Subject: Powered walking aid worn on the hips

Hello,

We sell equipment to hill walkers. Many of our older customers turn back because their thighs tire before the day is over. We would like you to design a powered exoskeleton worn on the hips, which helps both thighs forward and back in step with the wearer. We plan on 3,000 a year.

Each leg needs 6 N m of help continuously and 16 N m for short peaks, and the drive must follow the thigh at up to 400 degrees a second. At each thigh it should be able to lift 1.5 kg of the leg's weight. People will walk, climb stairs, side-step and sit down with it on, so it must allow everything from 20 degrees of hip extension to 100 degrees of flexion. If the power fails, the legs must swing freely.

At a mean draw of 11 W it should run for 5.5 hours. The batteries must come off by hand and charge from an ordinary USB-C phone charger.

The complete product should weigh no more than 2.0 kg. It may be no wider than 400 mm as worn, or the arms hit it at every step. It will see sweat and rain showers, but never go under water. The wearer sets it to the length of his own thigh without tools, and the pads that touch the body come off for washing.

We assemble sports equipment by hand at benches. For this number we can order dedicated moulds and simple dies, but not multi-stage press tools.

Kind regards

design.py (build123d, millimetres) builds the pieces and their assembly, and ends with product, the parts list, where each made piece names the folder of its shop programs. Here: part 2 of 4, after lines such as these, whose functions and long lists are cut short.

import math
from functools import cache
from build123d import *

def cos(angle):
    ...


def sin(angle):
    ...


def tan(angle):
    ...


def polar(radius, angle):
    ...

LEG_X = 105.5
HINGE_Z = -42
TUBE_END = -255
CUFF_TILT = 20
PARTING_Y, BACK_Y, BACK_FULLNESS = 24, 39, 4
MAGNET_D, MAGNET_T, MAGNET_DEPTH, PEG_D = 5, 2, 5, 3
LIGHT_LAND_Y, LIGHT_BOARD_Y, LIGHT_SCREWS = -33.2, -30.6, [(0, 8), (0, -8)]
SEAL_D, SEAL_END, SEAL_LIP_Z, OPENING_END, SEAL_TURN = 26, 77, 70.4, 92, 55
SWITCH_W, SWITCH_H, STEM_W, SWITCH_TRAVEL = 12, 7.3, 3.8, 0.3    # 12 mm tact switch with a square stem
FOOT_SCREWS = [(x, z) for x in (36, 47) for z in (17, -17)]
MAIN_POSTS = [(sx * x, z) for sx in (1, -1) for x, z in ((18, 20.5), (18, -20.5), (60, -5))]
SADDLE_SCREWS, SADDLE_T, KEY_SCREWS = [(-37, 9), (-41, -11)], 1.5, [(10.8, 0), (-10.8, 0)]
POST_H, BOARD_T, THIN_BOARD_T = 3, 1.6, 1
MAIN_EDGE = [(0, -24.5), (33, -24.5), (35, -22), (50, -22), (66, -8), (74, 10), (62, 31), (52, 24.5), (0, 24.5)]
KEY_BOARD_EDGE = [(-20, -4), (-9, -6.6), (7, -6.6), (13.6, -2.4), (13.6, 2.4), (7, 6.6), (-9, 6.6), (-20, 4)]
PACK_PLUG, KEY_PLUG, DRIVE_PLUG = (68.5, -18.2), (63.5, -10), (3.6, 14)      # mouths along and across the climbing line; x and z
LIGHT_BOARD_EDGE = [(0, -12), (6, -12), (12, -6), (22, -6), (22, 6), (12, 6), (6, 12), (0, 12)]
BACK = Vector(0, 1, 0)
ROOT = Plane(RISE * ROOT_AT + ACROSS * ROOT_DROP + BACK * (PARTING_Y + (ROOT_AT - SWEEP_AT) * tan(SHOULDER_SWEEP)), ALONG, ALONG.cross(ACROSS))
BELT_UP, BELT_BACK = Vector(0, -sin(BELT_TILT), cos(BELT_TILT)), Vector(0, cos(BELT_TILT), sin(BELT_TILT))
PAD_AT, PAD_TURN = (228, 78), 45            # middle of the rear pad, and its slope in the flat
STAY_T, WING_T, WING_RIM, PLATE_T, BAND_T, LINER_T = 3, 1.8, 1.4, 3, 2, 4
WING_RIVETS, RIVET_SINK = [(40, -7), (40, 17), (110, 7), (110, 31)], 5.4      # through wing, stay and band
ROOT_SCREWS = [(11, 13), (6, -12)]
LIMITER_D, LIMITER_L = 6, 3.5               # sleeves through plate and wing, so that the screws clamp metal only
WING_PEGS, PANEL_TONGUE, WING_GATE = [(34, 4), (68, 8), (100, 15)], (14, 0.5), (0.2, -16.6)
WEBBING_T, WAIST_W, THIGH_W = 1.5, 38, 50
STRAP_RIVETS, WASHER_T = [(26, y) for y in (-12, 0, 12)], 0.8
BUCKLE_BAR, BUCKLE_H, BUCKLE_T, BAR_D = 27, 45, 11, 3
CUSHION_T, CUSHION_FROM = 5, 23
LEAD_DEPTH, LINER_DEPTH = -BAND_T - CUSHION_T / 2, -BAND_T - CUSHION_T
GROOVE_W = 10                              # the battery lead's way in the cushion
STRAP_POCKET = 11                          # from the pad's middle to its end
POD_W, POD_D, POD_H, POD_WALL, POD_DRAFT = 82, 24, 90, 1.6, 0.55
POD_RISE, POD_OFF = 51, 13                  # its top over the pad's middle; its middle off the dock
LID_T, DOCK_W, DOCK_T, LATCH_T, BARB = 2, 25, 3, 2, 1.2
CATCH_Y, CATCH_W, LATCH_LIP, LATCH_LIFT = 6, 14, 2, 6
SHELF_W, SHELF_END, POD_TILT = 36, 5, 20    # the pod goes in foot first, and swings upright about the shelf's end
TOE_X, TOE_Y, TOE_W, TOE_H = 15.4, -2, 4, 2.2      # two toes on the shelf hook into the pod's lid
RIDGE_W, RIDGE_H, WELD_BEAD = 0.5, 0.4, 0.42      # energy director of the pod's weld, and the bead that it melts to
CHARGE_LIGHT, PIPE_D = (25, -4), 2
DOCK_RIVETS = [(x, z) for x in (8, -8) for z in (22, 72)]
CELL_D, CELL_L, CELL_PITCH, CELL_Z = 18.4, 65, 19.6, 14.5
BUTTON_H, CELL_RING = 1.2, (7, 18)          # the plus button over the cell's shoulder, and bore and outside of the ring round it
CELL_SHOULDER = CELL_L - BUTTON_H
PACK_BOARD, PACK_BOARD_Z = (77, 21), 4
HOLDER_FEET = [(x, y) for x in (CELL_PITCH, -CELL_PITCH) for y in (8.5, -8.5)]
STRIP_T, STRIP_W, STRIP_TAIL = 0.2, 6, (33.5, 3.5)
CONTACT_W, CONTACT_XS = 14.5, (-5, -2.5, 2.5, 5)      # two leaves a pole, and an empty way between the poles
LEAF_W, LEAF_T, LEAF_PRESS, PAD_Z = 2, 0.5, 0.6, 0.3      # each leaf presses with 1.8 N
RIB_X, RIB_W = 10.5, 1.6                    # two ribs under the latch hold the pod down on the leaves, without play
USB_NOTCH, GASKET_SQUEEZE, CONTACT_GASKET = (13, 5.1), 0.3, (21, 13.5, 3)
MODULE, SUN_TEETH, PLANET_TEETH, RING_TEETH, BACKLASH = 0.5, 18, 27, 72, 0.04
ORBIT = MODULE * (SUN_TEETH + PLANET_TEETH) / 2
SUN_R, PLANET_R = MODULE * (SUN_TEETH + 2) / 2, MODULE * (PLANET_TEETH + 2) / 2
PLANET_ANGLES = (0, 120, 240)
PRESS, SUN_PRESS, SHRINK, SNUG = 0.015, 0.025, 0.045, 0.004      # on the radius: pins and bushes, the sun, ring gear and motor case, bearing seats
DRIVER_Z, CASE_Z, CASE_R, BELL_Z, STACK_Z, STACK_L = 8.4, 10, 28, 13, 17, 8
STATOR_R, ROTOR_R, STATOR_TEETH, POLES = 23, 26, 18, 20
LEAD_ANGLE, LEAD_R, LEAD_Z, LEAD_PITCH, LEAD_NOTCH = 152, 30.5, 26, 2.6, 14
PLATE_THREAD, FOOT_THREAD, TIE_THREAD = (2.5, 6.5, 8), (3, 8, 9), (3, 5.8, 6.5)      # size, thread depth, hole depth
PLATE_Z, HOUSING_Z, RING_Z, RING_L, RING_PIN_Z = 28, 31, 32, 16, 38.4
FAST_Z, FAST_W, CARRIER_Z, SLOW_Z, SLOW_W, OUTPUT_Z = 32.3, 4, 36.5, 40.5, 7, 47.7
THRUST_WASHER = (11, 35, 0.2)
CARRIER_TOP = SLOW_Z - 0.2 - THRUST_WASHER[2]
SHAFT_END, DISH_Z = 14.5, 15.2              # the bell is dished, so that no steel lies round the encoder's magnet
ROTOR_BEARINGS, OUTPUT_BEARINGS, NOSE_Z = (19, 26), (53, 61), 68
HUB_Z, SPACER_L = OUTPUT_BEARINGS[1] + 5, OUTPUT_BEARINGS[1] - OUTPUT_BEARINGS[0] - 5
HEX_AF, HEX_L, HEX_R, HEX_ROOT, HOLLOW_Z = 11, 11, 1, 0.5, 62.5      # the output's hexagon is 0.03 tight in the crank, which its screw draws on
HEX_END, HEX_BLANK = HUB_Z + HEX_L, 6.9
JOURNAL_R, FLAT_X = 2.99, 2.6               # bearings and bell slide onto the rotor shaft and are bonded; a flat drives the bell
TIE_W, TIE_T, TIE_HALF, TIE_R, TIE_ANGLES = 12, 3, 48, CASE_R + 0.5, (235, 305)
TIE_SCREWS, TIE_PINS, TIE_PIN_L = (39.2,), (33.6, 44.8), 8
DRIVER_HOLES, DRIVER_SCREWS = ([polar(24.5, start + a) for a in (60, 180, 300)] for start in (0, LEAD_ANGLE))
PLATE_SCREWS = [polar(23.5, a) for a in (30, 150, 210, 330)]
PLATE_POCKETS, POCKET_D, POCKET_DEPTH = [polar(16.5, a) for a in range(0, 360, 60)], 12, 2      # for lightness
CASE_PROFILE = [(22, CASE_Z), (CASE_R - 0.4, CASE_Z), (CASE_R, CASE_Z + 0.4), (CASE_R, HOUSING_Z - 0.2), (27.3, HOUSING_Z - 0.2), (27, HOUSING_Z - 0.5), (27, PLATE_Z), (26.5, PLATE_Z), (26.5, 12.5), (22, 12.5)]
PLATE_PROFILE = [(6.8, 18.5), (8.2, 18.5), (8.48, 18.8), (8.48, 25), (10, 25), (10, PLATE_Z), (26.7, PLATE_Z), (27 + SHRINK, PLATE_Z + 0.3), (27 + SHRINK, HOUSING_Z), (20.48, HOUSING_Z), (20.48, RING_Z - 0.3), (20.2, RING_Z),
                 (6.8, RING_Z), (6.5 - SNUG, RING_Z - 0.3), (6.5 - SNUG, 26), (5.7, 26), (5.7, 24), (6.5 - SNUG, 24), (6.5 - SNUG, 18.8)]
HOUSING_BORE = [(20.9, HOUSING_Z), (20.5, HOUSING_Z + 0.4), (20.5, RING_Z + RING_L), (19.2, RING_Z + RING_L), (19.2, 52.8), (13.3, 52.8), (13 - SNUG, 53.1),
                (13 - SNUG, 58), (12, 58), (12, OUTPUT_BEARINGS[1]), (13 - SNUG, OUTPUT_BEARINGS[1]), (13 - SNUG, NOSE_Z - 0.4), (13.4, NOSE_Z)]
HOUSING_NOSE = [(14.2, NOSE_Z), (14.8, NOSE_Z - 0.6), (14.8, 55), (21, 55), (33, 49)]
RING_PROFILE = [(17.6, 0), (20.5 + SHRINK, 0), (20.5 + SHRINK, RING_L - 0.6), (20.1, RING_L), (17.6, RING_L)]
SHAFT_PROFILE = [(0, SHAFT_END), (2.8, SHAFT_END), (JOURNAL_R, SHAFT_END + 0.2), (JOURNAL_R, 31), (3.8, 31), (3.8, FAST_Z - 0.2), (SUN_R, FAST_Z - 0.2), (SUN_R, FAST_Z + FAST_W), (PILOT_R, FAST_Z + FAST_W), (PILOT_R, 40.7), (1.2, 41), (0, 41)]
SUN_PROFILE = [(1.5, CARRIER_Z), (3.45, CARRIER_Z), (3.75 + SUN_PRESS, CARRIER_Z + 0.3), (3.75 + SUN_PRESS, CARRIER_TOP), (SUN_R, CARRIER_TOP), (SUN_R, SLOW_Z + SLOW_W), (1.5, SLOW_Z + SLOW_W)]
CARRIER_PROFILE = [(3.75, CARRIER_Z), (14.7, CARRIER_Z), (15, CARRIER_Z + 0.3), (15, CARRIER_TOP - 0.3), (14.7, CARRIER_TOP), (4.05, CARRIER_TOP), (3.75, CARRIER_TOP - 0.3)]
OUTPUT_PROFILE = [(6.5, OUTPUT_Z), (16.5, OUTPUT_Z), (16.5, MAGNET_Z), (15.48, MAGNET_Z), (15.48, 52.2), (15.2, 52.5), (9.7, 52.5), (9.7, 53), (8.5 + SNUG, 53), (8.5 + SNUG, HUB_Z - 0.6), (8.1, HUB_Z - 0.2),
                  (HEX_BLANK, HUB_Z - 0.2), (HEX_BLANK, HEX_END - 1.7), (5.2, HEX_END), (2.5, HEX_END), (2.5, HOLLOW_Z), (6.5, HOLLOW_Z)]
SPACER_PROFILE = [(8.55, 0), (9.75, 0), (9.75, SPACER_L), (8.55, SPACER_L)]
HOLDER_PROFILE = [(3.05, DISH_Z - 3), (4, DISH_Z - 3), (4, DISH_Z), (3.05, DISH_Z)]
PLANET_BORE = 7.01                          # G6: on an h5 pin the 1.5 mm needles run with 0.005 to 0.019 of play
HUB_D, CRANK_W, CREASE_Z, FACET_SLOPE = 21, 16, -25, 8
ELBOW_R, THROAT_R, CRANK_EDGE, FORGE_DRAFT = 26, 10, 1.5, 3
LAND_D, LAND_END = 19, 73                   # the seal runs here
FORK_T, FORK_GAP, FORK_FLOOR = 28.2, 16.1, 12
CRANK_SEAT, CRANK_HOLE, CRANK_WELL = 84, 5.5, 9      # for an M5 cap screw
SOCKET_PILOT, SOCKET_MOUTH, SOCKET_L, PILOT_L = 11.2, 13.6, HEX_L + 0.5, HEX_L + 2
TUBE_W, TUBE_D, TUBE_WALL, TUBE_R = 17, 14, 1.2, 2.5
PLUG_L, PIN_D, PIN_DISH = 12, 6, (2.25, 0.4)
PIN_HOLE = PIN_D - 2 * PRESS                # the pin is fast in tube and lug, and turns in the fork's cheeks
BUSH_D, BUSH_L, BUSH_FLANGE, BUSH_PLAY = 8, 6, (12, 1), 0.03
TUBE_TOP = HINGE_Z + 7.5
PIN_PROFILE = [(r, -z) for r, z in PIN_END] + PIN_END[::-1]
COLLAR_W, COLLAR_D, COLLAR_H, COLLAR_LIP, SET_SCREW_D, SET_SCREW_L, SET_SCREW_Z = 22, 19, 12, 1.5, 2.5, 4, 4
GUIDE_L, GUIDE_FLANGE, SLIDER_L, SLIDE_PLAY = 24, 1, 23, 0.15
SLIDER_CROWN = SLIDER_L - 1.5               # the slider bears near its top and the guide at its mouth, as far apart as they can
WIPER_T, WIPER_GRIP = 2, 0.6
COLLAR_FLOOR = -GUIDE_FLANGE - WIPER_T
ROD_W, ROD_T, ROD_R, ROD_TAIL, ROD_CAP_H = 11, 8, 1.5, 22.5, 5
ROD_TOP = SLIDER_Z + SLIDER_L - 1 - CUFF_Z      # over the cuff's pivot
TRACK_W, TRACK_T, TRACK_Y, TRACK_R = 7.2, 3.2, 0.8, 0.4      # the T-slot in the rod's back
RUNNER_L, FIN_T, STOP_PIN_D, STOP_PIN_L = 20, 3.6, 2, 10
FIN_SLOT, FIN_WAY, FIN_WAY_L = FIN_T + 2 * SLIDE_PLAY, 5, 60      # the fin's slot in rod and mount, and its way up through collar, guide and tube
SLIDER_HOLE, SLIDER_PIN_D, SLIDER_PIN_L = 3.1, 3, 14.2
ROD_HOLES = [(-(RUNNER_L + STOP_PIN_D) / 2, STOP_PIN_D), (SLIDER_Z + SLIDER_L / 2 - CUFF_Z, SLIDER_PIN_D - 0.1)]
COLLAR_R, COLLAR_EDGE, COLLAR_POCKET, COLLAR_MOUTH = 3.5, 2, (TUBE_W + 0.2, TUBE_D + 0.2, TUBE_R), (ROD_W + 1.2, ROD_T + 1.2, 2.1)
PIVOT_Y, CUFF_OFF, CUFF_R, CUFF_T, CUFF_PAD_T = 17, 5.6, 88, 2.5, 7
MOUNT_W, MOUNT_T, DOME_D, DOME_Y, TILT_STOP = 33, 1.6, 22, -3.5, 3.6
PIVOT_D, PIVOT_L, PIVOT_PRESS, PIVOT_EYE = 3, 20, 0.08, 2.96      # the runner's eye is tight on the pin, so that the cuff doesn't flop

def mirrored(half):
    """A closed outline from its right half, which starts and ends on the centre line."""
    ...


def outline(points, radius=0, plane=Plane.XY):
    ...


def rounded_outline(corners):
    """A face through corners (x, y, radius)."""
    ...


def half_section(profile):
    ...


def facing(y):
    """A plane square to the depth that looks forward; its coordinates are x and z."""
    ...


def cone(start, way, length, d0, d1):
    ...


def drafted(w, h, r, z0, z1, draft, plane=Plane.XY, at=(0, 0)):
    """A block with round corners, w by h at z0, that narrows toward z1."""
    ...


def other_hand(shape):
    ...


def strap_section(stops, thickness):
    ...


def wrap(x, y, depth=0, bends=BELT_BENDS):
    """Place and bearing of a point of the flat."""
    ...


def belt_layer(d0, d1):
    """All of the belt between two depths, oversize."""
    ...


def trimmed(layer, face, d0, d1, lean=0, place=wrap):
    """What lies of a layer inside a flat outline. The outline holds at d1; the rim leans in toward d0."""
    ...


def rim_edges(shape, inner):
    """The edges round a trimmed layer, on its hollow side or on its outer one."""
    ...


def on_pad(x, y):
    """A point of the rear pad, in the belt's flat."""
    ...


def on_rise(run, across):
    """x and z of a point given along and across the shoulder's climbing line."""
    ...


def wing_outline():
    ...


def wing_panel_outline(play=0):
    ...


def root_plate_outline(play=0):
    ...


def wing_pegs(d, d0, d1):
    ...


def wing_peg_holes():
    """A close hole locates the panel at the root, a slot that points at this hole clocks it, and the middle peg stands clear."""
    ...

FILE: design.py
def wing_blank(*drilled):
    floor, top = STAY_T + WING_T, STAY_T + WING_T + WING_RIM
    with BuildPart() as layer:
        add(belt_layer(STAY_T, top))
        add([*(cone((x, y, 0), (0, 0, 1), 6, LIMITER_D + 0.1, LIMITER_D + 0.1) for x, y in ROOT_SCREWS), wing_peg_holes(), *drilled], mode=Mode.SUBTRACT)
    with BuildPart() as wing:
        add(trimmed(layer.part.solid(), wing_outline(), STAY_T, top, 14))
        fillet(rim_edges(wing.part, False), 0.8)
        extrude(Plane.XY.offset(floor) * outline([(-8, -26), (10.4, -26), (21.2, 27), (-8, 27)]), amount=3, dir=(0, 0, 1), mode=Mode.SUBTRACT)
        add(drafted(2, 2.4, 0.3, floor, STAY_T, 1, at=WING_GATE))      # a flat, on which the gate is cut flush
        add(trimmed(belt_layer(floor, top + 1), wing_panel_outline(), floor, top + 1, 12), mode=Mode.SUBTRACT)
    return wing.part


def wing_rivets():
    return [wrap(*spot, STAY_T + WING_T) for spot in WING_RIVETS]


@cache
def make_wing_right():
    sunk = turned([(0, -3), (1.6, -3), (1.6, 1.6 - RIVET_SINK / 2), (RIVET_SINK / 2 + 0.2, 0.2), (0, 0.2)])
    return wing_blank(*(place * sunk for place in wing_rivets()))


def make_wing_left():
    return other_hand(make_wing_right())


@cache
def make_wing_panel_right():
    floor, top = STAY_T + WING_T, STAY_T + WING_T + WING_RIM
    with BuildPart() as panel:
        add(wing_pegs(PEG_D - 0.1, -8, 4))
        add(belt_layer(STAY_T + 0.3, floor + 0.5), mode=Mode.INTERSECT)
        add(trimmed(belt_layer(floor, top), wing_panel_outline(0.4), floor, top, 12))
        add(drafted(8, 12, 1, top, floor, 3, at=PANEL_TONGUE))      # the pegs locate the panel, which is bonded all over, and the root plate holds this tongue down
    return panel.part


def make_wing_panel_left():
    return other_hand(make_wing_panel_right())


def tongue_rebate():
    return drafted(11.4, 13, 1, 0, WING_RIM + 0.1, 3, at=PANEL_TONGUE)


@cache
def make_root_plate_right():
    with BuildPart() as plate:
        extrude(root_plate_outline(), amount=PLATE_T, dir=(0, 0, 1))
        fillet(plate.edges().group_by(Axis.Z)[-1], 0.8)
        with Locations([(x, y, PLATE_T) for x, y in ROOT_SCREWS]):
            CounterBoreHole(LIMITER_D / 2 + 0.05, 4, WING_T + PLATE_T - LIMITER_L)
        with BuildSketch(Plane.XY.offset(PLATE_T)):
            for spot, length, width in (((4.8, 2), 11, 3), ((1.7, -6.8), 4.4, 1.2)):
                with Locations(spot):
                    SlotOverall(length, width, rotation=80)
        extrude(amount=-1.2, mode=Mode.SUBTRACT)
        add(tongue_rebate(), mode=Mode.SUBTRACT)
    return plate.part


def make_root_plate_left():
    return other_hand(make_root_plate_right())


STAY_EDGE = [(0.8, -17.5, 2), (62, -13.5, 300), (119, -1.5, 6), (119, 41.5, 6), (58, 27.5, 250), (6.6, 25, 2)]
STAY_WINDOW = [(50, -2, 6), (104, 3, 8), (104, 31, 8), (50, 14, 6)]      # for lightness
BAND_EDGE = [(CUSHION_FROM, -15.5, 3), (62, -13.5, 200), (150, 8, 120), (*on_pad(-13, 1), 8), (*on_pad(-13, -35), 3), (*on_pad(34, -35), 14), (*on_pad(34, 44), 16), (130, 45, 70), (58, 30.5, 250), (CUSHION_FROM, 26.5, 3)]


def stay_holes():
    return [(*spot, 4.5) for spot in ROOT_SCREWS] + [(*spot, 3.2) for spot in WING_RIVETS]


@cache
def make_stay_right():
    """The wing's metal core: it carries the drive's reaction to the side of the hip."""
    with BuildPart() as stay:
        add(trimmed(belt_layer(0, STAY_T), rounded_outline(STAY_EDGE), 0, STAY_T))
        add(trimmed(belt_layer(-0.2, STAY_T + 0.2), rounded_outline(STAY_WINDOW), 0, STAY_T), mode=Mode.SUBTRACT)
        add([wrap(x, y) * cone((0, 0, -1), (0, 0, 1), STAY_T + 2, d, d) for x, y, d in stay_holes()], mode=Mode.SUBTRACT)
    return stay.part


def make_stay_left():
    return other_hand(make_stay_right())


def band_holes():
    on_the_pad = [(x, z + POD_RISE - POD_H) for x, z in DOCK_RIVETS] + STRAP_RIVETS
    return [(*spot, 3.2) for spot in WING_RIVETS + [on_pad(*spot) for spot in on_the_pad]]


@cache
def make_band_right():
    """The belt's pliant backing: it opens by a finger's force, follows any waist, and on edge it carries the pod."""
    with BuildPart() as band:
        add(trimmed(belt_layer(-BAND_T, 0), rounded_outline(BAND_EDGE), -BAND_T, 0))
        add([wrap(x, y) * cone((0, 0, 1), (0, 0, -1), BAND_T + 2, d, d) for x, y, d in band_holes()], mode=Mode.SUBTRACT)
    return band.part


def make_band_left():
    return other_hand(make_band_right())


def liner_outline():
    return rounded_outline([(12, -15, 8), (62, -13.5, 300), (150, 2, 120), (*on_pad(-36, -4.5), 7), (*on_pad(-36, -44), 17), (*on_pad(39.5, -44), 18), (*on_pad(39.5, 48), 18), (130, 46, 70), (58, 31.5, 250), (14, 27, 8)])


LEAD_WAY = [(6, 0, 0), (101, 107, 90), (*on_pad(-24, -4), -24), (*on_pad(0, -38.8), 0)]


def cushion_outline():
    """It starts behind the chassis' tongue, and leaves a channel for the battery lead and a pocket for the waist strap"""
    with BuildSketch() as cushion:
        add(liner_outline())
        Rectangle(2 * CUSHION_FROM, 80, mode=Mode.SUBTRACT)
        add(strap_section(LEAD_WAY, GROOVE_W), mode=Mode.SUBTRACT)
        fillet(cushion.vertices().filter_by(lambda v: v.X < CUSHION_FROM + 0.1 or math.dist((v.X, v.Y), LEAD_WAY[-1][:2]) < GROOVE_W / 2 + 0.1), 4)
        with Locations(on_pad(STRAP_POCKET + 20, 0)):
            RectangleRounded(40, WAIST_W + 4, 3, rotation=PAD_TURN, mode=Mode.SUBTRACT)
        fillet([cushion.vertices().sort_by_distance(on_pad(39.5, side * (WAIST_W / 2 + 2)))[0] for side in (1, -1)], 4)
    return cushion.sketch.face()


@cache
def make_cushion_right():
    with BuildPart() as cushion:
        add(trimmed(belt_layer(LINER_DEPTH, -BAND_T), cushion_outline(), LINER_DEPTH, -BAND_T))
    return cushion.part


def make_cushion_left():
    return other_hand(make_cushion_right())


@cache
def make_liner_right():
    with BuildPart() as liner:
        add(trimmed(belt_layer(LINER_DEPTH - LINER_T, LINER_DEPTH), liner_outline(), LINER_DEPTH - LINER_T, LINER_DEPTH, 2))
        fillet(rim_edges(liner.part, True), LINER_T - 0.3)
    return liner.part


def make_liner_left():
    return other_hand(make_liner_right())


@cache
def buckle_plane():
    """x across the back, z up the belt; the origin lies between the buckle's bars."""
    end = ROOT.from_local_coords(wrap(*on_pad(42, 0), WEBBING_T / 2).position)
    return Plane(Vector(0, end.Y, end.Z) + BELT_BACK * (BAR_D + WEBBING_T) / 2, (1, 0, 0), BELT_UP)


def waist_stops():
    """From the band round the buckle's bar; the spare, which lets the belt out by 60 a side, lies folded in the pad"""
    def at_pad(x, depth, radius=0):
        point = buckle_plane().to_local_coords(ROOT.from_local_coords(wrap(*on_pad(x, 0), depth + radius).position))
        return point.X, point.Y, radius
    turn, inside = (BAR_D + WEBBING_T) / 2, -BAND_T - WEBBING_T / 2 - 0.05
    return [at_pad(14.5, WEBBING_T / 2), (BUCKLE_BAR, 0, turn), (BUCKLE_BAR + 14, -6.1, -3), at_pad(34, inside, 3), at_pad(STRAP_POCKET + 3.5, inside, -turn), at_pad(38, inside - 2.6)]


def strap_holes():
    return [buckle_plane().location.inverse() * ROOT.location * wrap(*on_pad(*spot), WEBBING_T / 2) for spot in STRAP_RIVETS]


def make_waist_strap():
    with BuildPart() as strap:
        extrude(strap_section(waist_stops(), WEBBING_T), amount=WAIST_W / 2, both=True)
        add([place * cone((0, 0, -1), (0, 0, 1), 2, 3.2, 3.2) for place in strap_holes()], mode=Mode.SUBTRACT)
    return strap.part


def buckle_end(x0, x1, bar):
    """The cheeks and the bar that take the webbing."""
    with BuildPart() as end:
        with Locations([((x0 + x1) / 2, 0, side * (BUCKLE_H / 2 - 1.4)) for side in (1, -1)]):
            Box(x1 - x0, BUCKLE_T, 2.8)
        with Locations((bar, 0, 0)):
            Cylinder(BAR_D / 2, BUCKLE_H - 2)
    return end.part


def make_buckle_socket():
    """Side-release buckle for 38 mm webbing, with a ladder lock in each half."""
    with BuildPart() as socket:
        with BuildSketch(Plane.XZ):
            with Locations((0.5, 0)):
                Rectangle(43, BUCKLE_H)
            with Locations([(4, side * (BUCKLE_H / 2 + 5)) for side in (1, -1)]):
                Circle(14, mode=Mode.SUBTRACT)
        extrude(amount=BUCKLE_T / 2, both=True)
        chamfer(socket.faces().filter_by(Axis.Y).edges(), 0.8)
        with Locations((-3, 0, 0)):
            Box(38, BUCKLE_T - 4, BUCKLE_H - 4, mode=Mode.SUBTRACT)
        add(buckle_end(20, 33, BUCKLE_BAR))
        with Locations((31.8, -4.3, 0)):
            Box(2.4, 2.4, BUCKLE_H - 2)
    return socket.part


def make_buckle_plug():
    with BuildPart() as plug:
        with BuildSketch(Plane.XZ):
            with BuildLine():
                Polyline((12, 14), (-4, 15.5), (-22, 16.5), (-22, 20), (-8.2, 20), (-8.2, 21.6))
                ThreePointArc((-8.2, 21.6), (4, 20.6), (12, 14))
            make_face()
            mirror(about=Plane.XZ)
            with Locations((-7, 0)):
                Rectangle(30, 6)
        extrude(amount=BUCKLE_T / 2 - 2.1, both=True)
        with Locations((-22, 0, 0)):
            Box(2, BUCKLE_T, BUCKLE_H)
        add(buckle_end(-41, -22, -BUCKLE_BAR))
        with Locations((-38.5, -4.7, 0)):
            Box(5, 1.6, BUCKLE_H - 2)
    return plug.part


# ---- Battery pod and dock

DOCK_BACK = -POD_OFF - DOCK_T


def barb_window():
    """The way through the dock's back by which the mould forms the barb."""
    return drafted(CATCH_W + 1.4, 3.6, 0.4, 0, DOCK_BACK - 1 - CATCH_Y, 0.6, facing(DOCK_BACK - 1), (0, POD_H - LATCH_T - 1.2))


def contact_seat(tight=0):
    return drafted(CONTACT_W + 0.4 + tight, 5.2, 0.6, 0, -22, 0.6, facing(DOCK_BACK - 1), (0, 0.2))


def toe_lanes(more=0):
    """The ways past the dock's back by which the mould forms the toes."""
    return [drafted(TOE_W + 0.3 + more, 8, 0.1, 0, -24, 0.6, facing(DOCK_BACK - 1), (side * TOE_X, 2)) for side in (1, -1)]


def make_dock():
    tip, under = POD_D / 2 + LATCH_LIP, POD_H - LATCH_T + 0.1
    with BuildPart() as toes:
        extrude(outline([(TOE_Y, -1), (TOE_Y, TOE_H), (TOE_Y + 0.6, TOE_H), (SHELF_END - 0.4, -0.3), (SHELF_END - 0.4, -1)], plane=Plane.YZ), amount=SHELF_W, both=True)
        add(Compound(toe_lanes()), mode=Mode.INTERSECT)
    with BuildPart() as front_view:
        add(drafted(DOCK_W + 0.4, 3 * POD_H, 1, 0, -32, 0.6, facing(DOCK_BACK - 1)))
        add(drafted(SHELF_W + 0.4, 10, 0.4, 0, -32, 0.6, facing(DOCK_BACK - 1), (0, -5.3)))
    with BuildPart() as dock:
        with BuildSketch(Plane.YZ) as side:
            add(outline([(DOCK_BACK, -4.4), (SHELF_END, -3.8), (SHELF_END, -0.2), (-POD_OFF, 0), (-POD_OFF, under), (tip - 1.8, under + 0.25), (tip, under + 1.1), (tip, POD_H + 0.1), (DOCK_BACK, POD_H + 0.5)]))
            fillet(side.vertices().group_by(Axis.X)[0], 2.5)
        extrude(amount=SHELF_W, both=True)
        add(front_view.part, mode=Mode.INTERSECT)
        with Locations([Pos(x, tip, POD_H) * Rot(0, 0, 45) for x in (DOCK_W / 2, -DOCK_W / 2)]):      # the latch's tip leads into the pod's groove
            Box(2.4, 2.4, 8, mode=Mode.SUBTRACT)
        add(toes.part)
        add([drafted(RIB_W, 1.6, 0.3, 0, POD_OFF + 1, -0.55, facing(0), (side * RIB_X, POD_H - LATCH_T + 0.8)) for side in (1, -1)])
        extrude(outline([(CATCH_Y, under + 1), (CATCH_Y, under - BARB - 0.1), (CATCH_Y + 0.6, under - BARB - 0.1), (CATCH_Y + 4, under + 0.5)], plane=Plane.YZ), amount=CATCH_W / 2, both=True)
        add(barb_window(), mode=Mode.SUBTRACT)
        add(contact_seat(), mode=Mode.SUBTRACT)
        with Locations(facing(-POD_OFF).rotated((0, 0, 180))), Locations(DOCK_RIVETS):
            CounterBoreHole(1.6, 3.2, 0.8)
    return dock.part


def make_dock_contacts():
    """Leaf contact block; a boot that is moulded over its tails and the battery lead reaches under the band's edge."""
    with BuildPart() as block:
        add(contact_seat(0.08))
        extrude(outline([(DOCK_BACK, -3), (4.5, -3), (4.5, -0.3), (-POD_OFF - 0.1, -0.3), (-POD_OFF - 0.1, 3), (DOCK_BACK, 3)], plane=Plane.YZ), amount=CONTACT_W, both=True, mode=Mode.INTERSECT)
        with Locations((0, DOCK_BACK, 1.5)):
            Box(GROOVE_W - 0.6, BAND_T + 4, 2.4, align=(Align.CENTER, Align.MAX, Align.CENTER))
        with Locations([(side * sum(CONTACT_XS[2:]) / 2, -POD_OFF - 0.1, 0) for side in (1, -1)]):
            Box(2 * LEAF_W + 0.9, POD_OFF + 3.6, 6, align=(Align.CENTER, Align.MIN, Align.CENTER), mode=Mode.SUBTRACT)
        add([Pos(x, 0, 0) * make_dock_leaf() for x in CONTACT_XS], mode=Mode.SUBTRACT)
    return block.part


def make_dock_leaf():      # its root is moulded into the block, and it is drawn free, into its pad
    crest = PAD_Z + LEAF_PRESS - LEAF_T / 2
    with BuildPart() as leaf:
        extrude(Plane.YZ * strap_section([(DOCK_BACK + 0.5, -1.1, 0), (-6, 0.9, 2), (0, crest - 1.5, -1.5), (2.4, -0.3, 0)], LEAF_T), amount=LEAF_W / 2, both=True)
    return leaf.part


def pod_body(off, z0, z1, draft=POD_DRAFT):
    """The pod's outside between two heights, off larger."""
    more = 2 * (off + (POD_H - z0) * tan(POD_DRAFT))
    return drafted(POD_W + more, POD_D + more, POD_D, z0, z1, draft)


USB_Y, USB_Z = 12, PACK_BOARD_Z + BOARD_T


def usb_notch(y, more=0, foot=0):      # room for the grip of a USB Type-C plug, 12.35 x 6.5
    wide, over = USB_NOTCH
    with BuildSketch(facing(y)) as notch:
        with Locations((0, foot)):
            Trapezoid(wide + 1 + 2 * more - 2 * foot * tan(3), USB_Z + over + more - foot, 87, align=(Align.CENTER, Align.MIN))
        fillet(notch.vertices().group_by(Axis.Y)[-1], 1.5 + more)
    return notch.sketch


def make_pod_case():
    floor = POD_H - LATCH_T
    with BuildPart() as room:
        add(pod_body(-POD_WALL, 0, POD_H - POD_WALL))
        add(drafted(DOCK_W + 6, 40, 1, POD_H, floor - 2.6, 3), mode=Mode.SUBTRACT)
    with BuildPart() as case:
        add(pod_body(0, LID_T, POD_H))
        fillet(case.edges().group_by(Axis.Z)[-1], 1.5)
        add(drafted(DOCK_W + 0.8, 40, 1, POD_H + 1, floor, 2), mode=Mode.SUBTRACT)
        for y, flare, drop in ((-4, -0.1, 0), (-9, 0.1, 0.7), (-POD_OFF, 2, 1.4)):      # the groove's mouth is flared, and its floor falls away for the swing
            with BuildSketch(facing(y)), Locations((0, floor - drop)):
                Trapezoid(DOCK_W + 0.6 + 2 * flare, 5, 92, align=(Align.CENTER, Align.MIN))
        loft(ruled=True, mode=Mode.SUBTRACT)
        add(drafted(CATCH_W + 1, 4, 0.3, floor + 1, floor - BARB - 0.2, 0, at=(0, CATCH_Y + 1.9)), mode=Mode.SUBTRACT)
        add(room.part, mode=Mode.SUBTRACT)
        add(pod_body(WELD_BEAD - POD_WALL, LID_T, LID_T + 1, 45), mode=Mode.SUBTRACT)      # a lead-in, which also takes the weld's melt
        extrude(usb_notch(-USB_Y), amount=3, both=True, mode=Mode.SUBTRACT)      # the dock covers the socket, so packs in series can't be put on one charger
    return case.part


def toe_pockets(off=0):
    start = TOE_Y - 0.4
    return [drafted(TOE_W + 0.8 + 2 * off, SHELF_END - start + 2 * off, 0.3 + off, 0, TOE_H + 0.3 + off, 0.6, at=(side * TOE_X, (start + SHELF_END) / 2)) for side in (1, -1)]


@cache
def pod_lid_body():
    with BuildPart() as lid:
        add(pod_body(0, 0, LID_T))
        chamfer(lid.edges().group_by(Axis.Z)[0], 0.8)
        add(pod_body(-POD_WALL - 0.05, LID_T, PACK_BOARD_Z))
        add(pod_body(-POD_WALL - 1.55, LID_T, PACK_BOARD_Z + 1), mode=Mode.SUBTRACT)
        add([cone((x, y, LID_T), (0, 0, 1), PACK_BOARD_Z - LID_T, 3.2, 3.1) for x, y in HOLDER_FEET])
        add([Pos(side * (SHELF_W / 2 + 2.3), -1) * Rot(0, 0, side * 10) * drafted(1.6, 14, 0.6, 0, -2.5, 2) for side in (1, -1)])      # splayed, to find the shelf
        add(toe_pockets(1.3))
        add(toe_pockets(), mode=Mode.SUBTRACT)
        add(drafted(DOCK_W, 1.6, 0.6, 0, -2.5, 2, at=(0, SHELF_END + 2)))      # it bars a pod that is turned round
        add(drafted(CONTACT_W + 0.3, 7.3, 0.3, -1, LID_T + 1, 0), mode=Mode.SUBTRACT)
        add(cone(-Vector(CHARGE_LIGHT), (0, 0, 1), LID_T, PIPE_D - 0.05, PIPE_D - 0.05), mode=Mode.SUBTRACT)
    return lid.part


def pod_lid_blank():
    """As moulded: a ridge stands under the middle of the case's rim. The case sinks by its height in the weld, and only then do the cell holders' feet bear."""
    with BuildPart() as lid:
        add(pod_body((RIDGE_W - POD_WALL) / 2, LID_T, LID_T + RIDGE_H, 30))
        add(pod_body((-RIDGE_W - POD_WALL) / 2, LID_T, LID_T + RIDGE_H, -30), mode=Mode.SUBTRACT)
        add(pod_lid_body())
    return lid.part


def make_pod_lid():      # as welded
    with BuildPart() as lid:
        add(pod_body(WELD_BEAD - POD_WALL, LID_T, LID_T + 1, 45))
        add(pod_body(-POD_WALL - 1, LID_T, LID_T + 1), mode=Mode.SUBTRACT)
        add(pod_lid_body())
    return lid.part


def make_cell_holder():
    """z = 0 is the cells' end; the feet bear on the board or on the case's top."""
    foot = CELL_Z - USB_Z
    with BuildPart() as holder:
        add([cone((k * CELL_PITCH, 0, -1), (0, 0, 1), 8, 20.8, 20.5) for k in (-1, 0, 1)])
        add([cone((k * CELL_PITCH, 0, 0), (0, 0, 1), 8, 18.6, 18.78) for k in (-1, 0, 1)], mode=Mode.SUBTRACT)
        Box(70, 12, 1.3, align=(Align.CENTER, Align.CENTER, Align.MAX), mode=Mode.SUBTRACT)
        add([drafted(10.2, 1.5, 0.4, 0, 7, 0.6, at=(side * (POD_W / 2 - POD_WALL - 5.1), 0)) for side in (1, -1)])
        add([cone((x, y, -1), (0, 0, -1), foot - 1, 2.8, 2.5) for x, y in HOLDER_FEET])
    return holder.part


def strip_edge(cells):
    """Corners (x, y, radius) of a strip over one cell or two, with its solder tail."""
    start, (x, y), half = CELL_PITCH * (2 - cells) - 4, STRIP_TAIL, STRIP_W / 2
    return [(start, -half, 1), (x - 7, -half, 1), (x - 3, y - 2, 1), (x + 2, y - 2, 1), (x + 2, y + 2, 1), (x - 6, y + 2, 1), (x - 9, half, 1), (start, half, 1)]


def cell_strip(cells):
    with BuildPart() as strip:
        extrude(rounded_outline(strip_edge(cells)), amount=STRIP_T, dir=(0, 0, 1))
    return strip.part


def make_link_strip():
    return cell_strip(2)


def make_end_strip():
    return cell_strip(1)


def make_cell():
    with BuildPart() as cell:
        revolve(half_section([(0, 0), (8.8, 0), (CELL_D / 2, 0.5), (CELL_D / 2, CELL_SHOULDER - 0.5), (8.8, CELL_SHOULDER), (3.3, CELL_SHOULDER), (3.3, CELL_L), (0, CELL_L)]), Axis.Z)
    return cell.part


def make_cell_ring():
    """It lies on the cell's plus end, level with the button: it seats the can on the holder's ledges, and keeps the strip off the can's rim."""
    return sleeve(*CELL_RING, BUTTON_H)


def make_cell_thermistor():
    with BuildPart() as film:
        revolve(half_section([(CELL_D / 2, 0), (CELL_D / 2 + 0.8, 0), (CELL_D / 2 + 0.8, 10), (CELL_D / 2, 10)]).rotate(Axis.Z, -12), Axis.Z, 24)
    return film.part


def make_pack_contacts():
    with BuildPart() as block:
        add(drafted(CONTACT_W, 7, 0.3, PAD_Z, PACK_BOARD_Z, 0))
    return block.part

def make_usb_socket():      # USB Type-C receptacle
    with BuildPart() as socket:
        add(drafted(8.94, 3.2, 1.2, 0, 6.8, 0, facing(0), (0, 1.6)))
        add(drafted(8.34, 2.56, 1, 0, 6.2, 0, facing(0), (0, 1.6)), mode=Mode.SUBTRACT)
        add(drafted(6.69, 0.7, 0.2, 1.7, 6.3, 0, facing(0), (0, 1.6)))
    return socket.part


def make_usb_gasket():
    """It grips the socket and fills the case's notch down to the lid; its flange is trapped between the wall and the board's edge."""
    wall = -PACK_BOARD[1] / 2 - 0.8
    with BuildPart() as gasket:
        extrude(usb_notch(wall, GASKET_SQUEEZE, LID_T - GASKET_SQUEEZE), amount=USB_Y + wall + 0.2, dir=-BACK)
        extrude(usb_notch(wall, 1.6, PACK_BOARD_Z), amount=0.8, dir=BACK)
        add(drafted(8.94 - 0.4, 3.2 - 0.4, 1, -3, 3, 0, facing(wall), (0, USB_Z + 1.6)), mode=Mode.SUBTRACT)
    return gasket.part


def contact_gasket_outline():
    with BuildSketch() as sketch:
        RectangleRounded(*CONTACT_GASKET[:2], 2)
        RectangleRounded(CONTACT_W - 0.2, 6.8, 0.3, mode=Mode.SUBTRACT)
    return sketch.sketch.face()


def make_contact_gasket():      # closed-cell foam round the contact block, squeezed by a third between lid and board
    with BuildPart() as gasket:
        extrude(contact_gasket_outline(), amount=CONTACT_GASKET[2], dir=(0, 0, 1))
    return gasket.part


# ---- Boards

def board(face, holes, d, thickness):
    with BuildPart() as bare:
        with BuildSketch():
            add(face)
            if holes:
                with Locations(holes):
                    Circle(d / 2, mode=Mode.SUBTRACT)
        extrude(amount=thickness)
    return bare.part


def make_main_board():
    x, z = on_rise(PACK_PLUG[0] - 4.6, PACK_PLUG[1])
    with BuildSketch() as shape:
        add(outline(mirrored(MAIN_EDGE), 1))
        with Locations((x, z), (-x, z)):      # the pegs of the Micro-Fit sockets
            Circle(1.5, mode=Mode.SUBTRACT)
    return board(shape.sketch, MAIN_POSTS, 2.7, BOARD_T)


def make_driver_board():
    with BuildSketch() as shape:
        Circle(CASE_R - 0.4)
        with Locations((LEAD_R - 3, 0)):
            RectangleRounded(10, 14.4, 1.5)
        fillet(shape.vertices().filter_by(lambda v: 20 < v.X < CASE_R), 1)
    return board(shape.sketch, DRIVER_HOLES, 2.2, BOARD_T)


def make_key_board():
    return board(outline(KEY_BOARD_EDGE, 1.5), KEY_SCREWS, 2.2, THIN_BOARD_T)


def make_light_board():
    return board(outline(mirrored(LIGHT_BOARD_EDGE), 1), LIGHT_SCREWS, 1.8, THIN_BOARD_T)


def make_pack_board():
    with BuildSketch() as shape:
        SlotOverall(*PACK_BOARD)
    return board(shape.sketch, [], 0, BOARD_T)


def make_switch():
    with BuildPart() as switch:
        add(drafted(SWITCH_W, SWITCH_W, 0.5, 0, 3.5, 0))
        revolve(half_section([(0, 1.4 - SWITCH_TRAVEL), (4.05, 1.4 - SWITCH_TRAVEL), (4.05, 2.4), (3.55, 2.4), (3.55, 4), (0, 4)]), Axis.Z, mode=Mode.SUBTRACT)
    return switch.part


def make_switch_stem():
    with BuildPart() as stem:
        revolve(half_section([(0, 1.4), (4, 1.4), (4, 2.4), (3.5, 2.4), (3.5, 4.3), (0, 4.3)]), Axis.Z)
        add(drafted(STEM_W, STEM_W, 0.1, 4.3, SWITCH_H, 0))
        chamfer(stem.edges().group_by(Axis.Z)[-1], 0.08)
    return stem.part


# ---- Actuator

def turned(profile):
    with BuildPart() as piece:
        revolve(half_section(profile), Axis.Z)
    return piece.part


def tooth_flanks(teeth, inner, outer, fatter):
    """Involute flanks in turn round the wheel, each a list of points; a tooth stands on +x."""
    pitch = MODULE * teeth / 2
    base = pitch * cos(20)
    start = max(base, inner)

    def half_angle(radius):
        pressure = math.acos(min(base / radius, 1))
        return math.degrees((math.pi * MODULE / 2 + fatter) / (2 * pitch) + tan(20) - math.radians(20) - math.tan(pressure) + pressure)
    radii = [inner] * (inner < start) + [start + (outer - start) * k / 3 for k in range(4)]
    return [[polar(r, 360 * k / teeth + way * half_angle(r)) for r in radii[::-way]] for k in range(teeth) for way in (-1, 1)]


def toothed(flanks, z):
    with BuildSketch(Plane.XY.offset(z)) as sketch:
        with BuildLine():
            add([edge for flank, following in zip(flanks, flanks[1:] + flanks[:1]) for edge in (Edge.make_spline([Vector(p) for p in flank]), Edge.make_line(flank[-1], following[0]))])
        make_face()
    return sketch.sketch


def spur(teeth, z):
    return toothed(tooth_flanks(teeth, MODULE * (teeth / 2 - 1.25), MODULE * (teeth / 2 + 1), -BACKLASH), z)


def ring_flanks():
    return tooth_flanks(RING_TEETH, RING_PROFILE[0][0] + 0.05, MODULE * (RING_TEETH / 2 + 1.25), BACKLASH)


def with_sun(profile, z0, z1):
    with BuildPart() as piece:
        revolve(half_section([(min(r, 3.85), z) for r, z in profile]), Axis.Z)
        extrude(spur(SUN_TEETH, z0), amount=z1 - z0)
        if profile[0][0]:
            with Locations((0, 0, z1)):
                Hole(profile[0][0])
    return piece.part


def make_rotor_shaft():
    with BuildPart() as shaft:
        add(with_sun(SHAFT_PROFILE, FAST_Z - 0.2, FAST_Z + FAST_W))
        with BuildSketch(Plane.XY.offset(SHAFT_END)), Locations((FLAT_X, 0)):
            Rectangle(1, 6, align=(Align.MIN, Align.CENTER))
        extrude(amount=ROTOR_BEARINGS[0] - SHAFT_END, mode=Mode.SUBTRACT)
    return shaft.part


def make_sun():
    return with_sun(SUN_PROFILE, CARRIER_TOP, SLOW_Z + SLOW_W)


def planet_profile(width):
    bore = PLANET_BORE / 2
    return [(bore, 0.2), (bore + 0.2, 0), (PLANET_R, 0), (PLANET_R, width), (bore + 0.2, width), (bore, width - 0.2)]


def planet(width):
    with BuildPart() as wheel:
        extrude(spur(PLANET_TEETH, 0), amount=width)
        Hole(PLANET_BORE / 2)
        chamfer(wheel.edges().filter_by(lambda e: e.is_closed), 0.2)
    return wheel.part


def make_fast_planet():
    return planet(FAST_W)


def make_slow_planet():
    return planet(SLOW_W)


def make_ring_gear():
    with BuildPart() as ring:
        revolve(half_section(RING_PROFILE), Axis.Z)
        extrude(toothed(ring_flanks(), 0), amount=RING_L, mode=Mode.SUBTRACT)
        add(cone((0, 0, RING_PIN_Z - RING_Z), BACK, PARTING_Y, 3, 3), mode=Mode.SUBTRACT)      # its pin stands between the two stages
    return ring.part


def make_first_carrier():
    with BuildPart() as carrier:
        revolve(half_section(CARRIER_PROFILE), Axis.Z)
        with Locations((0, 0, SLOW_Z)):
            with PolarLocations(ORBIT, 3):
                Hole(2 - PRESS)
            with PolarLocations(ORBIT - 1, 3, 60):
                Hole(3)
    return carrier.part


def output_hexagon(more=0):
    with BuildSketch() as sketch:
        RegularPolygon(HEX_AF / 2 + PRESS + more, 6, major_radius=False)
        fillet(sketch.vertices(), HEX_R + more)
    return sketch.sketch


def make_output_carrier():
    with BuildPart() as milled:
        with BuildSketch(Plane.XY.offset(HUB_Z - 0.2)):
            Circle(HEX_BLANK + 2)
            add(output_hexagon(), mode=Mode.SUBTRACT)
        extrude(amount=HEX_L + 1)
        fillet(milled.edges().group_by(Axis.Z)[0], HEX_ROOT)
    with BuildPart() as carrier:
        revolve(half_section(OUTPUT_PROFILE), Axis.Z)
        add([cone((*polar(ORBIT, a), OUTPUT_Z), (0, 0, 1), 6, 4 - 2 * PRESS, 4 - 2 * PRESS) for a in PLANET_ANGLES] + [milled.part], mode=Mode.SUBTRACT)
    return carrier.part


def housing_section():
    """The extruded profile: a barrel with four screw lobes, a flat foot and two ribs for the tie bars."""
    with BuildSketch(Plane.XY.offset(HOUSING_Z)) as section:
        Circle(22.6)
        with Locations(PLATE_SCREWS):
            Circle(3.2)
        with Locations((0, PARTING_Y - 6)):
            RectangleRounded(41, 12, 1)
        with Locations([Rot(0, 0, angle) * Pos(TIE_R - 5, 0) for angle in TIE_ANGLES]):
            Rectangle(10, 8)
        fillet(section.vertices().filter_by(lambda v: v.Y < 5), 1)
        Circle(11, mode=Mode.SUBTRACT)
    return section.sketch


def tie_holes(places):
    """Mouth and direction of each hole in the ribs."""
    return [(Vector(*polar(TIE_R, angle), z), Vector(polar(-1, angle))) for angle in TIE_ANGLES for z in places]


def make_gear_housing():
    with BuildPart() as housing:
        extrude(housing_section(), amount=NOSE_Z - HOUSING_Z)
        revolve(half_section(HOUSING_BORE + HOUSING_NOSE + [(HOUSING_NOSE[-1][0], HOUSING_Z)]), Axis.Z, mode=Mode.INTERSECT)
        add([tapped((x, y, HOUSING_Z), (0, 0, 1), *PLATE_THREAD) for x, y in PLATE_SCREWS], mode=Mode.SUBTRACT)
        add([tapped((x, PARTING_Y, z), -BACK, *FOOT_THREAD) for z, x in FOOT_SCREWS], mode=Mode.SUBTRACT)
        add([tapped(*hole, *TIE_THREAD) for hole in tie_holes(TIE_SCREWS)] + [cone((0, 0, RING_PIN_Z), BACK, PARTING_Y, 3, 3)], mode=Mode.SUBTRACT)
        add([cone(*hole, TIE_THREAD[1], 3, 3) for hole in tie_holes(TIE_PINS)], mode=Mode.SUBTRACT)
    return housing.part


TIE_EDGE = [(sx * TIE_HALF, sy * TIE_W / 2, 2) for sx, sy in ((1, 1), (-1, 1), (-1, -1), (1, -1))]
TIE_SPOTS, TIE_PIN_SPOTS = ([(side * x, 0, TIE_T) for side in (1, -1) for x in places] for places in (TIE_SCREWS, TIE_PINS))


def make_tie_bar():
    """In walking the two drives push opposite ways; two bars and the chassis make a box that carries this torque. Two pins at each end take the shear, and a screw holds the bar down."""
    with BuildPart() as bar:
        extrude(rounded_outline(TIE_EDGE), amount=TIE_T, dir=(0, 0, 1))
        add([countersunk(spot, (0, 0, -1), 3, 5) for spot in TIE_SPOTS] + [cone(spot, (0, 0, -1), TIE_T, 3, 3) for spot in TIE_PIN_SPOTS], mode=Mode.SUBTRACT)
    return bar.part


def make_stator_plate():
    with BuildPart() as plate:
        revolve(half_section(PLATE_PROFILE), Axis.Z)
        add([countersunk((x, y, PLATE_Z), (0, 0, 1), 2.5, 5) for x, y in PLATE_SCREWS], mode=Mode.SUBTRACT)
        add([cone((x, y, PLATE_Z), (0, 0, 1), POCKET_DEPTH, POCKET_D, POCKET_D) for x, y in PLATE_POCKETS], mode=Mode.SUBTRACT)
    return plate.part


def make_motor_case():
    with BuildPart() as case:
        revolve(half_section(CASE_PROFILE), Axis.Z)
        add([cone((x, y, CASE_Z), (0, 0, 1), 3, 2, 2) for x, y in DRIVER_SCREWS], mode=Mode.SUBTRACT)
        with BuildSketch(Plane.XY.offset(LEAD_Z - 0.3)), PolarLocations(CASE_R, 1, LEAD_ANGLE):
            Rectangle(8, LEAD_NOTCH)
        extrude(amount=6, mode=Mode.SUBTRACT)
    return case.part


def make_stator():
    with BuildPart() as stator:
        with BuildSketch(Plane.XY.offset(STACK_Z)):
            Circle(STATOR_R)
            Circle(STATOR_R - 1.2, mode=Mode.SUBTRACT)
            with PolarLocations(STATOR_R, STATOR_TEETH, LEAD_ANGLE + 180 / STATOR_TEETH):
                Rectangle(4, 1.8, mode=Mode.SUBTRACT)
            with PolarLocations(17, STATOR_TEETH, LEAD_ANGLE):
                Rectangle(10.4, 2.2)
            Circle(13.2)
            Circle(8.5, mode=Mode.SUBTRACT)
        extrude(amount=STACK_L)
        with PolarLocations(0, STATOR_TEETH, LEAD_ANGLE):
            add(drafted(6, STACK_L + 4.2, 6, 21.4, 14, 6, Plane.YZ, (0, STACK_Z + STACK_L / 2)))
        with BuildSketch(Plane.XY.offset(LEAD_Z)), PolarLocations(LEAD_R - 4, 1, LEAD_ANGLE):
            Rectangle(11.6, LEAD_NOTCH - 0.6)
        extrude(amount=1)
    return stator.part


def make_rotor():
    """The bell with its magnets."""
    rim = STACK_Z + STACK_L + 0.3
    with BuildPart() as rotor:
        revolve(half_section([(3, DISH_Z), (6.5, DISH_Z), (8.7, BELL_Z), (ROTOR_R - 0.6, BELL_Z), (ROTOR_R, BELL_Z + 0.6), (ROTOR_R, rim), (24.9, rim), (24.9, BELL_Z + 1.2),
                              (9.2, BELL_Z + 1.2), (7, DISH_Z + 1.2), (5.5, DISH_Z + 1.2), (5.5, 18), (3.9, 18), (3.9, 19), (3, 19)]), Axis.Z)
        with BuildSketch(Plane.XY.offset(DISH_Z)), Locations((FLAT_X + 0.02, 0)):
            Rectangle(0.6, 3.2, align=(Align.MIN, Align.CENTER))
        extrude(amount=ROTOR_BEARINGS[0] - DISH_Z - 0.3)
        with BuildSketch(Plane.XY.offset(STACK_Z)), PolarLocations(24.2, POLES):
            Rectangle(1.7, 5.8)
        extrude(amount=STACK_L)
        with Locations((0, 0, BELL_Z + 2)), PolarLocations(15, 6):
            Hole(4.5)
    return rotor.part


def sleeve(bore, outside, length):
    return turned([(bore / 2, 0), (outside / 2, 0), (outside / 2, length), (bore / 2, length)])


def bearing_outer(split, outside, width):
    """The outer ring with balls and shields."""
    lip = outside / 2 - 1
    return turned([(split / 2 + 0.05, 0.3), (lip, 0.3), (lip, 0), (outside / 2, 0), (outside / 2, width), (lip, width), (lip, width - 0.3), (split / 2 + 0.05, width - 0.3)])


def make_bearing_spacer():
    return turned(SPACER_PROFILE)


def make_magnet_holder():
    """Aluminium: it centres the encoder's magnet on the shaft's end without taking its flux."""
    return turned(HOLDER_PROFILE)


def make_thrust_washer():
    return sleeve(*THRUST_WASHER)


def seal_slope(off=0):
    """All beyond the seal's outer end, which follows the shell."""
    with BuildPart() as beyond:
        extrude(outline([(y, z + off) for y, z in ((-70, SEAL_END), (-6, SEAL_END), (14, OPENING_END), (70, OPENING_END), (70, 220), (-70, 220))], plane=Plane.YZ), amount=70, both=True)
    return beyond.part


def make_output_seal():
    """A sleeve that fills the shell's opening all round, with a lip on the crank's hub; its long side lies toward +y."""
    lip, seat = LAND_D / 2 - 0.3, SEAL_D / 2 + 0.25      # both are drawn into what they press on
    with BuildPart() as seal:
        revolve(half_section([(11.3, HUB_Z + 0.1), (seat - 0.4, HUB_Z + 0.1), (seat, HUB_Z + 0.7), (seat + 0.17, SEAL_LIP_Z), (seat + 0.42, OPENING_END), (11.7, OPENING_END), (11.3, 70), (lip, SEAL_LIP_Z + 0.4), (lip, SEAL_LIP_Z - 0.4), (11.3, 68.4)]), Axis.Z)
        add(seal_slope(), mode=Mode.SUBTRACT)
    return seal.part


# ---- Leg

def elbow_section(angle):
    """Round at the hub, a block with round edges at the fork; its front and back lie in two facets that slope from the hub down to the crease."""
    outer = Vector(LEG_X + CRANK_W / 2 - ELBOW_R * (1 - sin(angle)), 0, HUB_D / 2 - ELBOW_R * (1 - cos(angle)))
    inner = Vector(LEG_X - CRANK_W / 2 - THROAT_R * (1 - sin(angle)), 0, -HUB_D / 2 - THROAT_R * (1 - cos(angle)))
    wide = (outer - inner).length / 2
    with BuildSketch(Plane((outer + inner) / 2, outer - inner, (outer - inner).cross(BACK))) as sketch:
        corners = []
        for side, edge in ((1, outer), (-1, inner)):
            deep = HUB_D / 2 / cos(FACET_SLOPE) - edge.Z * tan(FACET_SLOPE)
            crown = wide - deep * tan(FORGE_DRAFT)
            corners += [(side * x, side * y) for x, y in ((crown, -deep), (wide, 0), (crown, deep))]
        add(outline(corners))
        for side, pace in ((1, 1.5), (-1, 1)):
            fillet(sketch.vertices().filter_by(lambda v: abs(v.Y) > 1 and side * v.X > wide - 0.9), HUB_D / 2 - 0.1 + (CRANK_EDGE + 0.1 - HUB_D / 2) * sin(min(pace * angle, 90)) ** 2)
    return sketch.sketch.face()


def crank_body():
    """The crank as forged, without its hub."""
    knee = elbow_section(90)
    with BuildPart() as fork:
        with BuildSketch(Plane.XZ), Locations((LEG_X, CREASE_Z)):
            SlotCenterToCenter(2 * (CREASE_Z - HINGE_Z), CRANK_W, rotation=90)
        extrude(amount=FORK_T / 2, both=True, taper=FORGE_DRAFT)
        fillet(fork.faces().filter_by(Axis.Y).edges(), CRANK_EDGE)
        split(bisect_by=Plane.XY.offset(CREASE_Z), keep=Keep.BOTTOM)
    with BuildPart() as crank:
        loft([elbow_section(angle) for angle in range(0, 91, 10)])
        loft([knee, fork.faces().sort_by(Axis.Z)[-1]], ruled=True)
        add(fork.part)
    return crank.part


ELBOW_X = LEG_X + CRANK_W / 2 - ELBOW_R


def make_crank():
    with BuildPart() as crank:
        add(crank_body())
        extrude(crank.faces().sort_by(Axis.X)[0], amount=ELBOW_X - LAND_END)
        add(cone((HUB_Z, 0, 0), (1, 0, 0), LAND_END - HUB_Z, LAND_D, LAND_D))
        with BuildSketch(Plane.YZ.offset(HUB_Z)):
            RegularPolygon(HEX_AF / 2, 6, major_radius=False, rotation=90)
        extrude(amount=SOCKET_L, mode=Mode.SUBTRACT)
        add([cone((HUB_Z, 0, 0), (1, 0, 0), *hole) for hole in ((2, SOCKET_MOUTH, SOCKET_MOUTH - 4), (PILOT_L, SOCKET_PILOT, SOCKET_PILOT), (30, CRANK_HOLE, CRANK_HOLE))], mode=Mode.SUBTRACT)
        add(cone((CRANK_SEAT, 0, 0), (1, 0, 0), 30, CRANK_WELL, CRANK_WELL), mode=Mode.SUBTRACT)
        with Locations((LEG_X, 0, HINGE_Z + FORK_FLOOR - 10)):
            Box(20, FORK_GAP, 20, mode=Mode.SUBTRACT)
        add(cone((LEG_X, -FORK_T / 2, HINGE_Z), BACK, FORK_T, BUSH_D, BUSH_D), mode=Mode.SUBTRACT)
    return crank.part


def make_hinge_pin():
    return turned(PIN_PROFILE)


BORE_W, BORE_D, BORE_R = TUBE_W - 2 * TUBE_WALL, TUBE_D - 2 * TUBE_WALL, TUBE_R - TUBE_WALL
PLUG = (BORE_W - 0.2, BORE_D - 0.2, BORE_R + 0.3)


def make_hinge_lug():
    """It fills the tube round the hinge, which is its origin; the pin is pressed through both."""
    with BuildPart() as lug:
        with BuildSketch():
            RectangleRounded(*PLUG)
        extrude(amount=PLUG_L / 2, both=True)
        chamfer(lug.edges().group_by(Axis.Z)[0], 0.4)
        add(cone((0, -10, 0), BACK, 20, PIN_HOLE, PIN_HOLE), mode=Mode.SUBTRACT)
    return lug.part


def make_hinge_bush():      # ISO 3547 flanged bush; the two take the drive's torque 21 apart
    bore, seat, (flange, thick) = (PIN_D + BUSH_PLAY) / 2, BUSH_D / 2 + PRESS, BUSH_FLANGE
    return turned([(bore, -BUSH_L), (seat - 0.2, -BUSH_L), (seat, 0.5 - BUSH_L), (seat, 0), (flange / 2, 0), (flange / 2, thick), (bore, thick)])


def fin_way():
    """Collar, wiper and guide are open at the back, so that the runner passes them."""
    with BuildSketch() as sketch:
        Rectangle(FIN_WAY, COLLAR_D, align=(Align.CENTER, Align.MIN))
    return sketch.sketch


def make_strut_tube():
    with BuildPart() as tube:
        with BuildSketch(Plane.XY.offset(TUBE_END)):
            RectangleRounded(TUBE_W, TUBE_D, TUBE_R)
            RectangleRounded(BORE_W, BORE_D, BORE_R, mode=Mode.SUBTRACT)
        extrude(amount=TUBE_TOP - TUBE_END)
        with BuildSketch(Plane.XZ), Locations((0, TUBE_END)):      # the runner's way
            SlotOverall(2 * FIN_WAY_L, FIN_WAY, rotation=90)
        extrude(amount=TUBE_D, dir=BACK, mode=Mode.SUBTRACT)
        add([cone((0, -10, HINGE_Z), BACK, 20, PIN_HOLE, PIN_HOLE), cone((-10, 0, TUBE_END + SET_SCREW_Z), (1, 0, 0), 20, SET_SCREW_D + 0.2, SET_SCREW_D + 0.2)], mode=Mode.SUBTRACT)
    return tube.part


def make_collar():
    """z = 0 is the tube's end."""
    low = COLLAR_FLOOR - COLLAR_LIP
    with BuildPart() as collar:
        with BuildSketch(Plane.XY.offset(low)):
            RectangleRounded(COLLAR_W, COLLAR_D, COLLAR_R)
        extrude(amount=COLLAR_H)
        fillet(collar.faces().filter_by(Axis.Z).edges(), COLLAR_EDGE)
        with BuildSketch(Plane.XY.offset(COLLAR_FLOOR)):
            RectangleRounded(*COLLAR_POCKET)
        extrude(amount=COLLAR_H, mode=Mode.SUBTRACT)
        with BuildSketch():
            RectangleRounded(*COLLAR_MOUTH)
        extrude(amount=low, mode=Mode.SUBTRACT)
        extrude(fin_way(), amount=COLLAR_H, both=True, mode=Mode.SUBTRACT)
        add(cone((-COLLAR_W / 2, 0, SET_SCREW_Z), (1, 0, 0), COLLAR_W, SET_SCREW_D, SET_SCREW_D), mode=Mode.SUBTRACT)
    return collar.part


def make_rod_guide():
    with BuildPart() as guide:
        add(drafted(TUBE_W - 0.4, TUBE_D - 0.4, TUBE_R, -GUIDE_FLANGE, 0, 0))
        add(drafted(BORE_W - 0.15, BORE_D - 0.15, BORE_R + 0.4, 0, GUIDE_L, 0.5))
        add(drafted(ROD_W + 2 * SLIDE_PLAY, ROD_T + 2 * SLIDE_PLAY, ROD_R, -GUIDE_FLANGE, GUIDE_L, -0.5), mode=Mode.SUBTRACT)
        add(drafted(FIN_WAY - 0.4, TUBE_D, 0.2, -GUIDE_FLANGE, GUIDE_L, -0.5, at=(0, TUBE_D / 2)), mode=Mode.SUBTRACT)
    return guide.part


def wiper_outline():
    with BuildSketch() as sketch:
        RectangleRounded(*COLLAR_POCKET)
        RectangleRounded(ROD_W - 2 * WIPER_GRIP, ROD_T - 2 * WIPER_GRIP, ROD_R - WIPER_GRIP, mode=Mode.SUBTRACT)
        add(fin_way(), mode=Mode.SUBTRACT)
    return sketch.sketch.face()


def make_rod_wiper():      # hard felt, squeezed by a sixth: it keeps grit out, and its drag of some 4 N keeps the length that is set
    with BuildPart() as wiper:
        extrude(wiper_outline(), amount=WIPER_T, dir=(0, 0, 1))
    return wiper.part


def slider_blank():
    with BuildPart() as slider:
        for end in (0, SLIDER_L):
            add(drafted(BORE_W - 2 * SLIDE_PLAY, BORE_D - 2 * SLIDE_PLAY, BORE_R + 0.4, SLIDER_CROWN, end, 0.5))
            add(drafted(ROD_W + 0.15, ROD_T + 0.15, ROD_R, SLIDER_CROWN, end, -0.5), mode=Mode.SUBTRACT)
    return slider.part


def make_slider():
    with BuildPart() as slider:
        add(slider_blank())
        add(cone((-10, TRACK_Y, SLIDER_L / 2), (1, 0, 0), 20, SLIDER_HOLE, SLIDER_HOLE), mode=Mode.SUBTRACT)
    return slider.part


def make_slider_pin():      # acetal, so it can fill the slider's walls without scoring the tube, which shuts it in
    with BuildPart() as pin:
        Cylinder(SLIDER_PIN_D / 2, SLIDER_PIN_L)
    return pin.part


def rod_section():
    """The extruded profile, with the runner's track in its back"""
    with BuildSketch() as section:
        RectangleRounded(ROD_W, ROD_T, ROD_R)
        with Locations((0, TRACK_Y)):
            RectangleRounded(TRACK_W, TRACK_T, TRACK_R, mode=Mode.SUBTRACT)
            Rectangle(FIN_SLOT, ROD_T, align=(Align.CENTER, Align.MIN), mode=Mode.SUBTRACT)
        fillet(section.vertices().filter_by(lambda v: abs(v.X) < FIN_SLOT / 2 + 0.1), TRACK_R)
    return section.sketch


def make_slide_rod():
    """z = 0 is the runner's lowest place."""
    with BuildPart() as rod:
        extrude(Plane.XY.offset(-ROD_TAIL) * rod_section(), amount=ROD_TAIL + ROD_TOP)
        add([cone((-10, TRACK_Y, z), (1, 0, 0), 20, d, d) for z, d in ROD_HOLES], mode=Mode.SUBTRACT)
    return rod.part


def make_rod_cap():
    with BuildPart() as cap:
        add(drafted(ROD_W + 0.4, ROD_T + 0.4, ROD_R + 0.2, 0, -ROD_CAP_H, 1))
        fillet(cap.edges().group_by(Axis.Z)[0], 1.2)
        add(drafted(TRACK_W - 0.1, TRACK_T - 0.1, 0.6, 0, 8, 0.5, at=(0, TRACK_Y)))      # its plug is bonded into the track
        chamfer(cap.edges().group_by(Axis.Z)[-1], 0.3)
        add(drafted(4, ROD_T - 3, 0.6, 9, 1.8 - ROD_CAP_H, 0.6), mode=Mode.SUBTRACT)
    return cap.part


def cuff_runner_blank():
    """Its origin is the cuff's pivot. The head runs in the rod's track, square under the cuff's push; the fin's roof-shaped end stops the tilt."""
    head, half = TRACK_Y - PIVOT_Y, RUNNER_L / 2
    fin = [(head, half)] + [((TILT_STOP - z * sin(CUFF_TILT)) / cos(CUFF_TILT), z) for z in (half, 1.5)]
    with BuildPart() as runner:
        with BuildSketch(), Locations((0, head)):
            RectangleRounded(TRACK_W - 2 * SLIDE_PLAY, TRACK_T - 2 * SLIDE_PLAY, 0.6)
        extrude(amount=half, both=True)
        chamfer(runner.faces().filter_by(Axis.Z).edges(), 0.4)
        extrude(outline(fin + [(y, -z) for y, z in fin[::-1]], plane=Plane.YZ), amount=FIN_T / 2, both=True)
    return runner.part


def make_cuff_runner():
    with BuildPart() as runner:
        add(cuff_runner_blank())
        add(cone((-FIN_T / 2, 0, 0), (1, 0, 0), FIN_T, PIVOT_EYE, PIVOT_EYE), mode=Mode.SUBTRACT)
    return runner.part
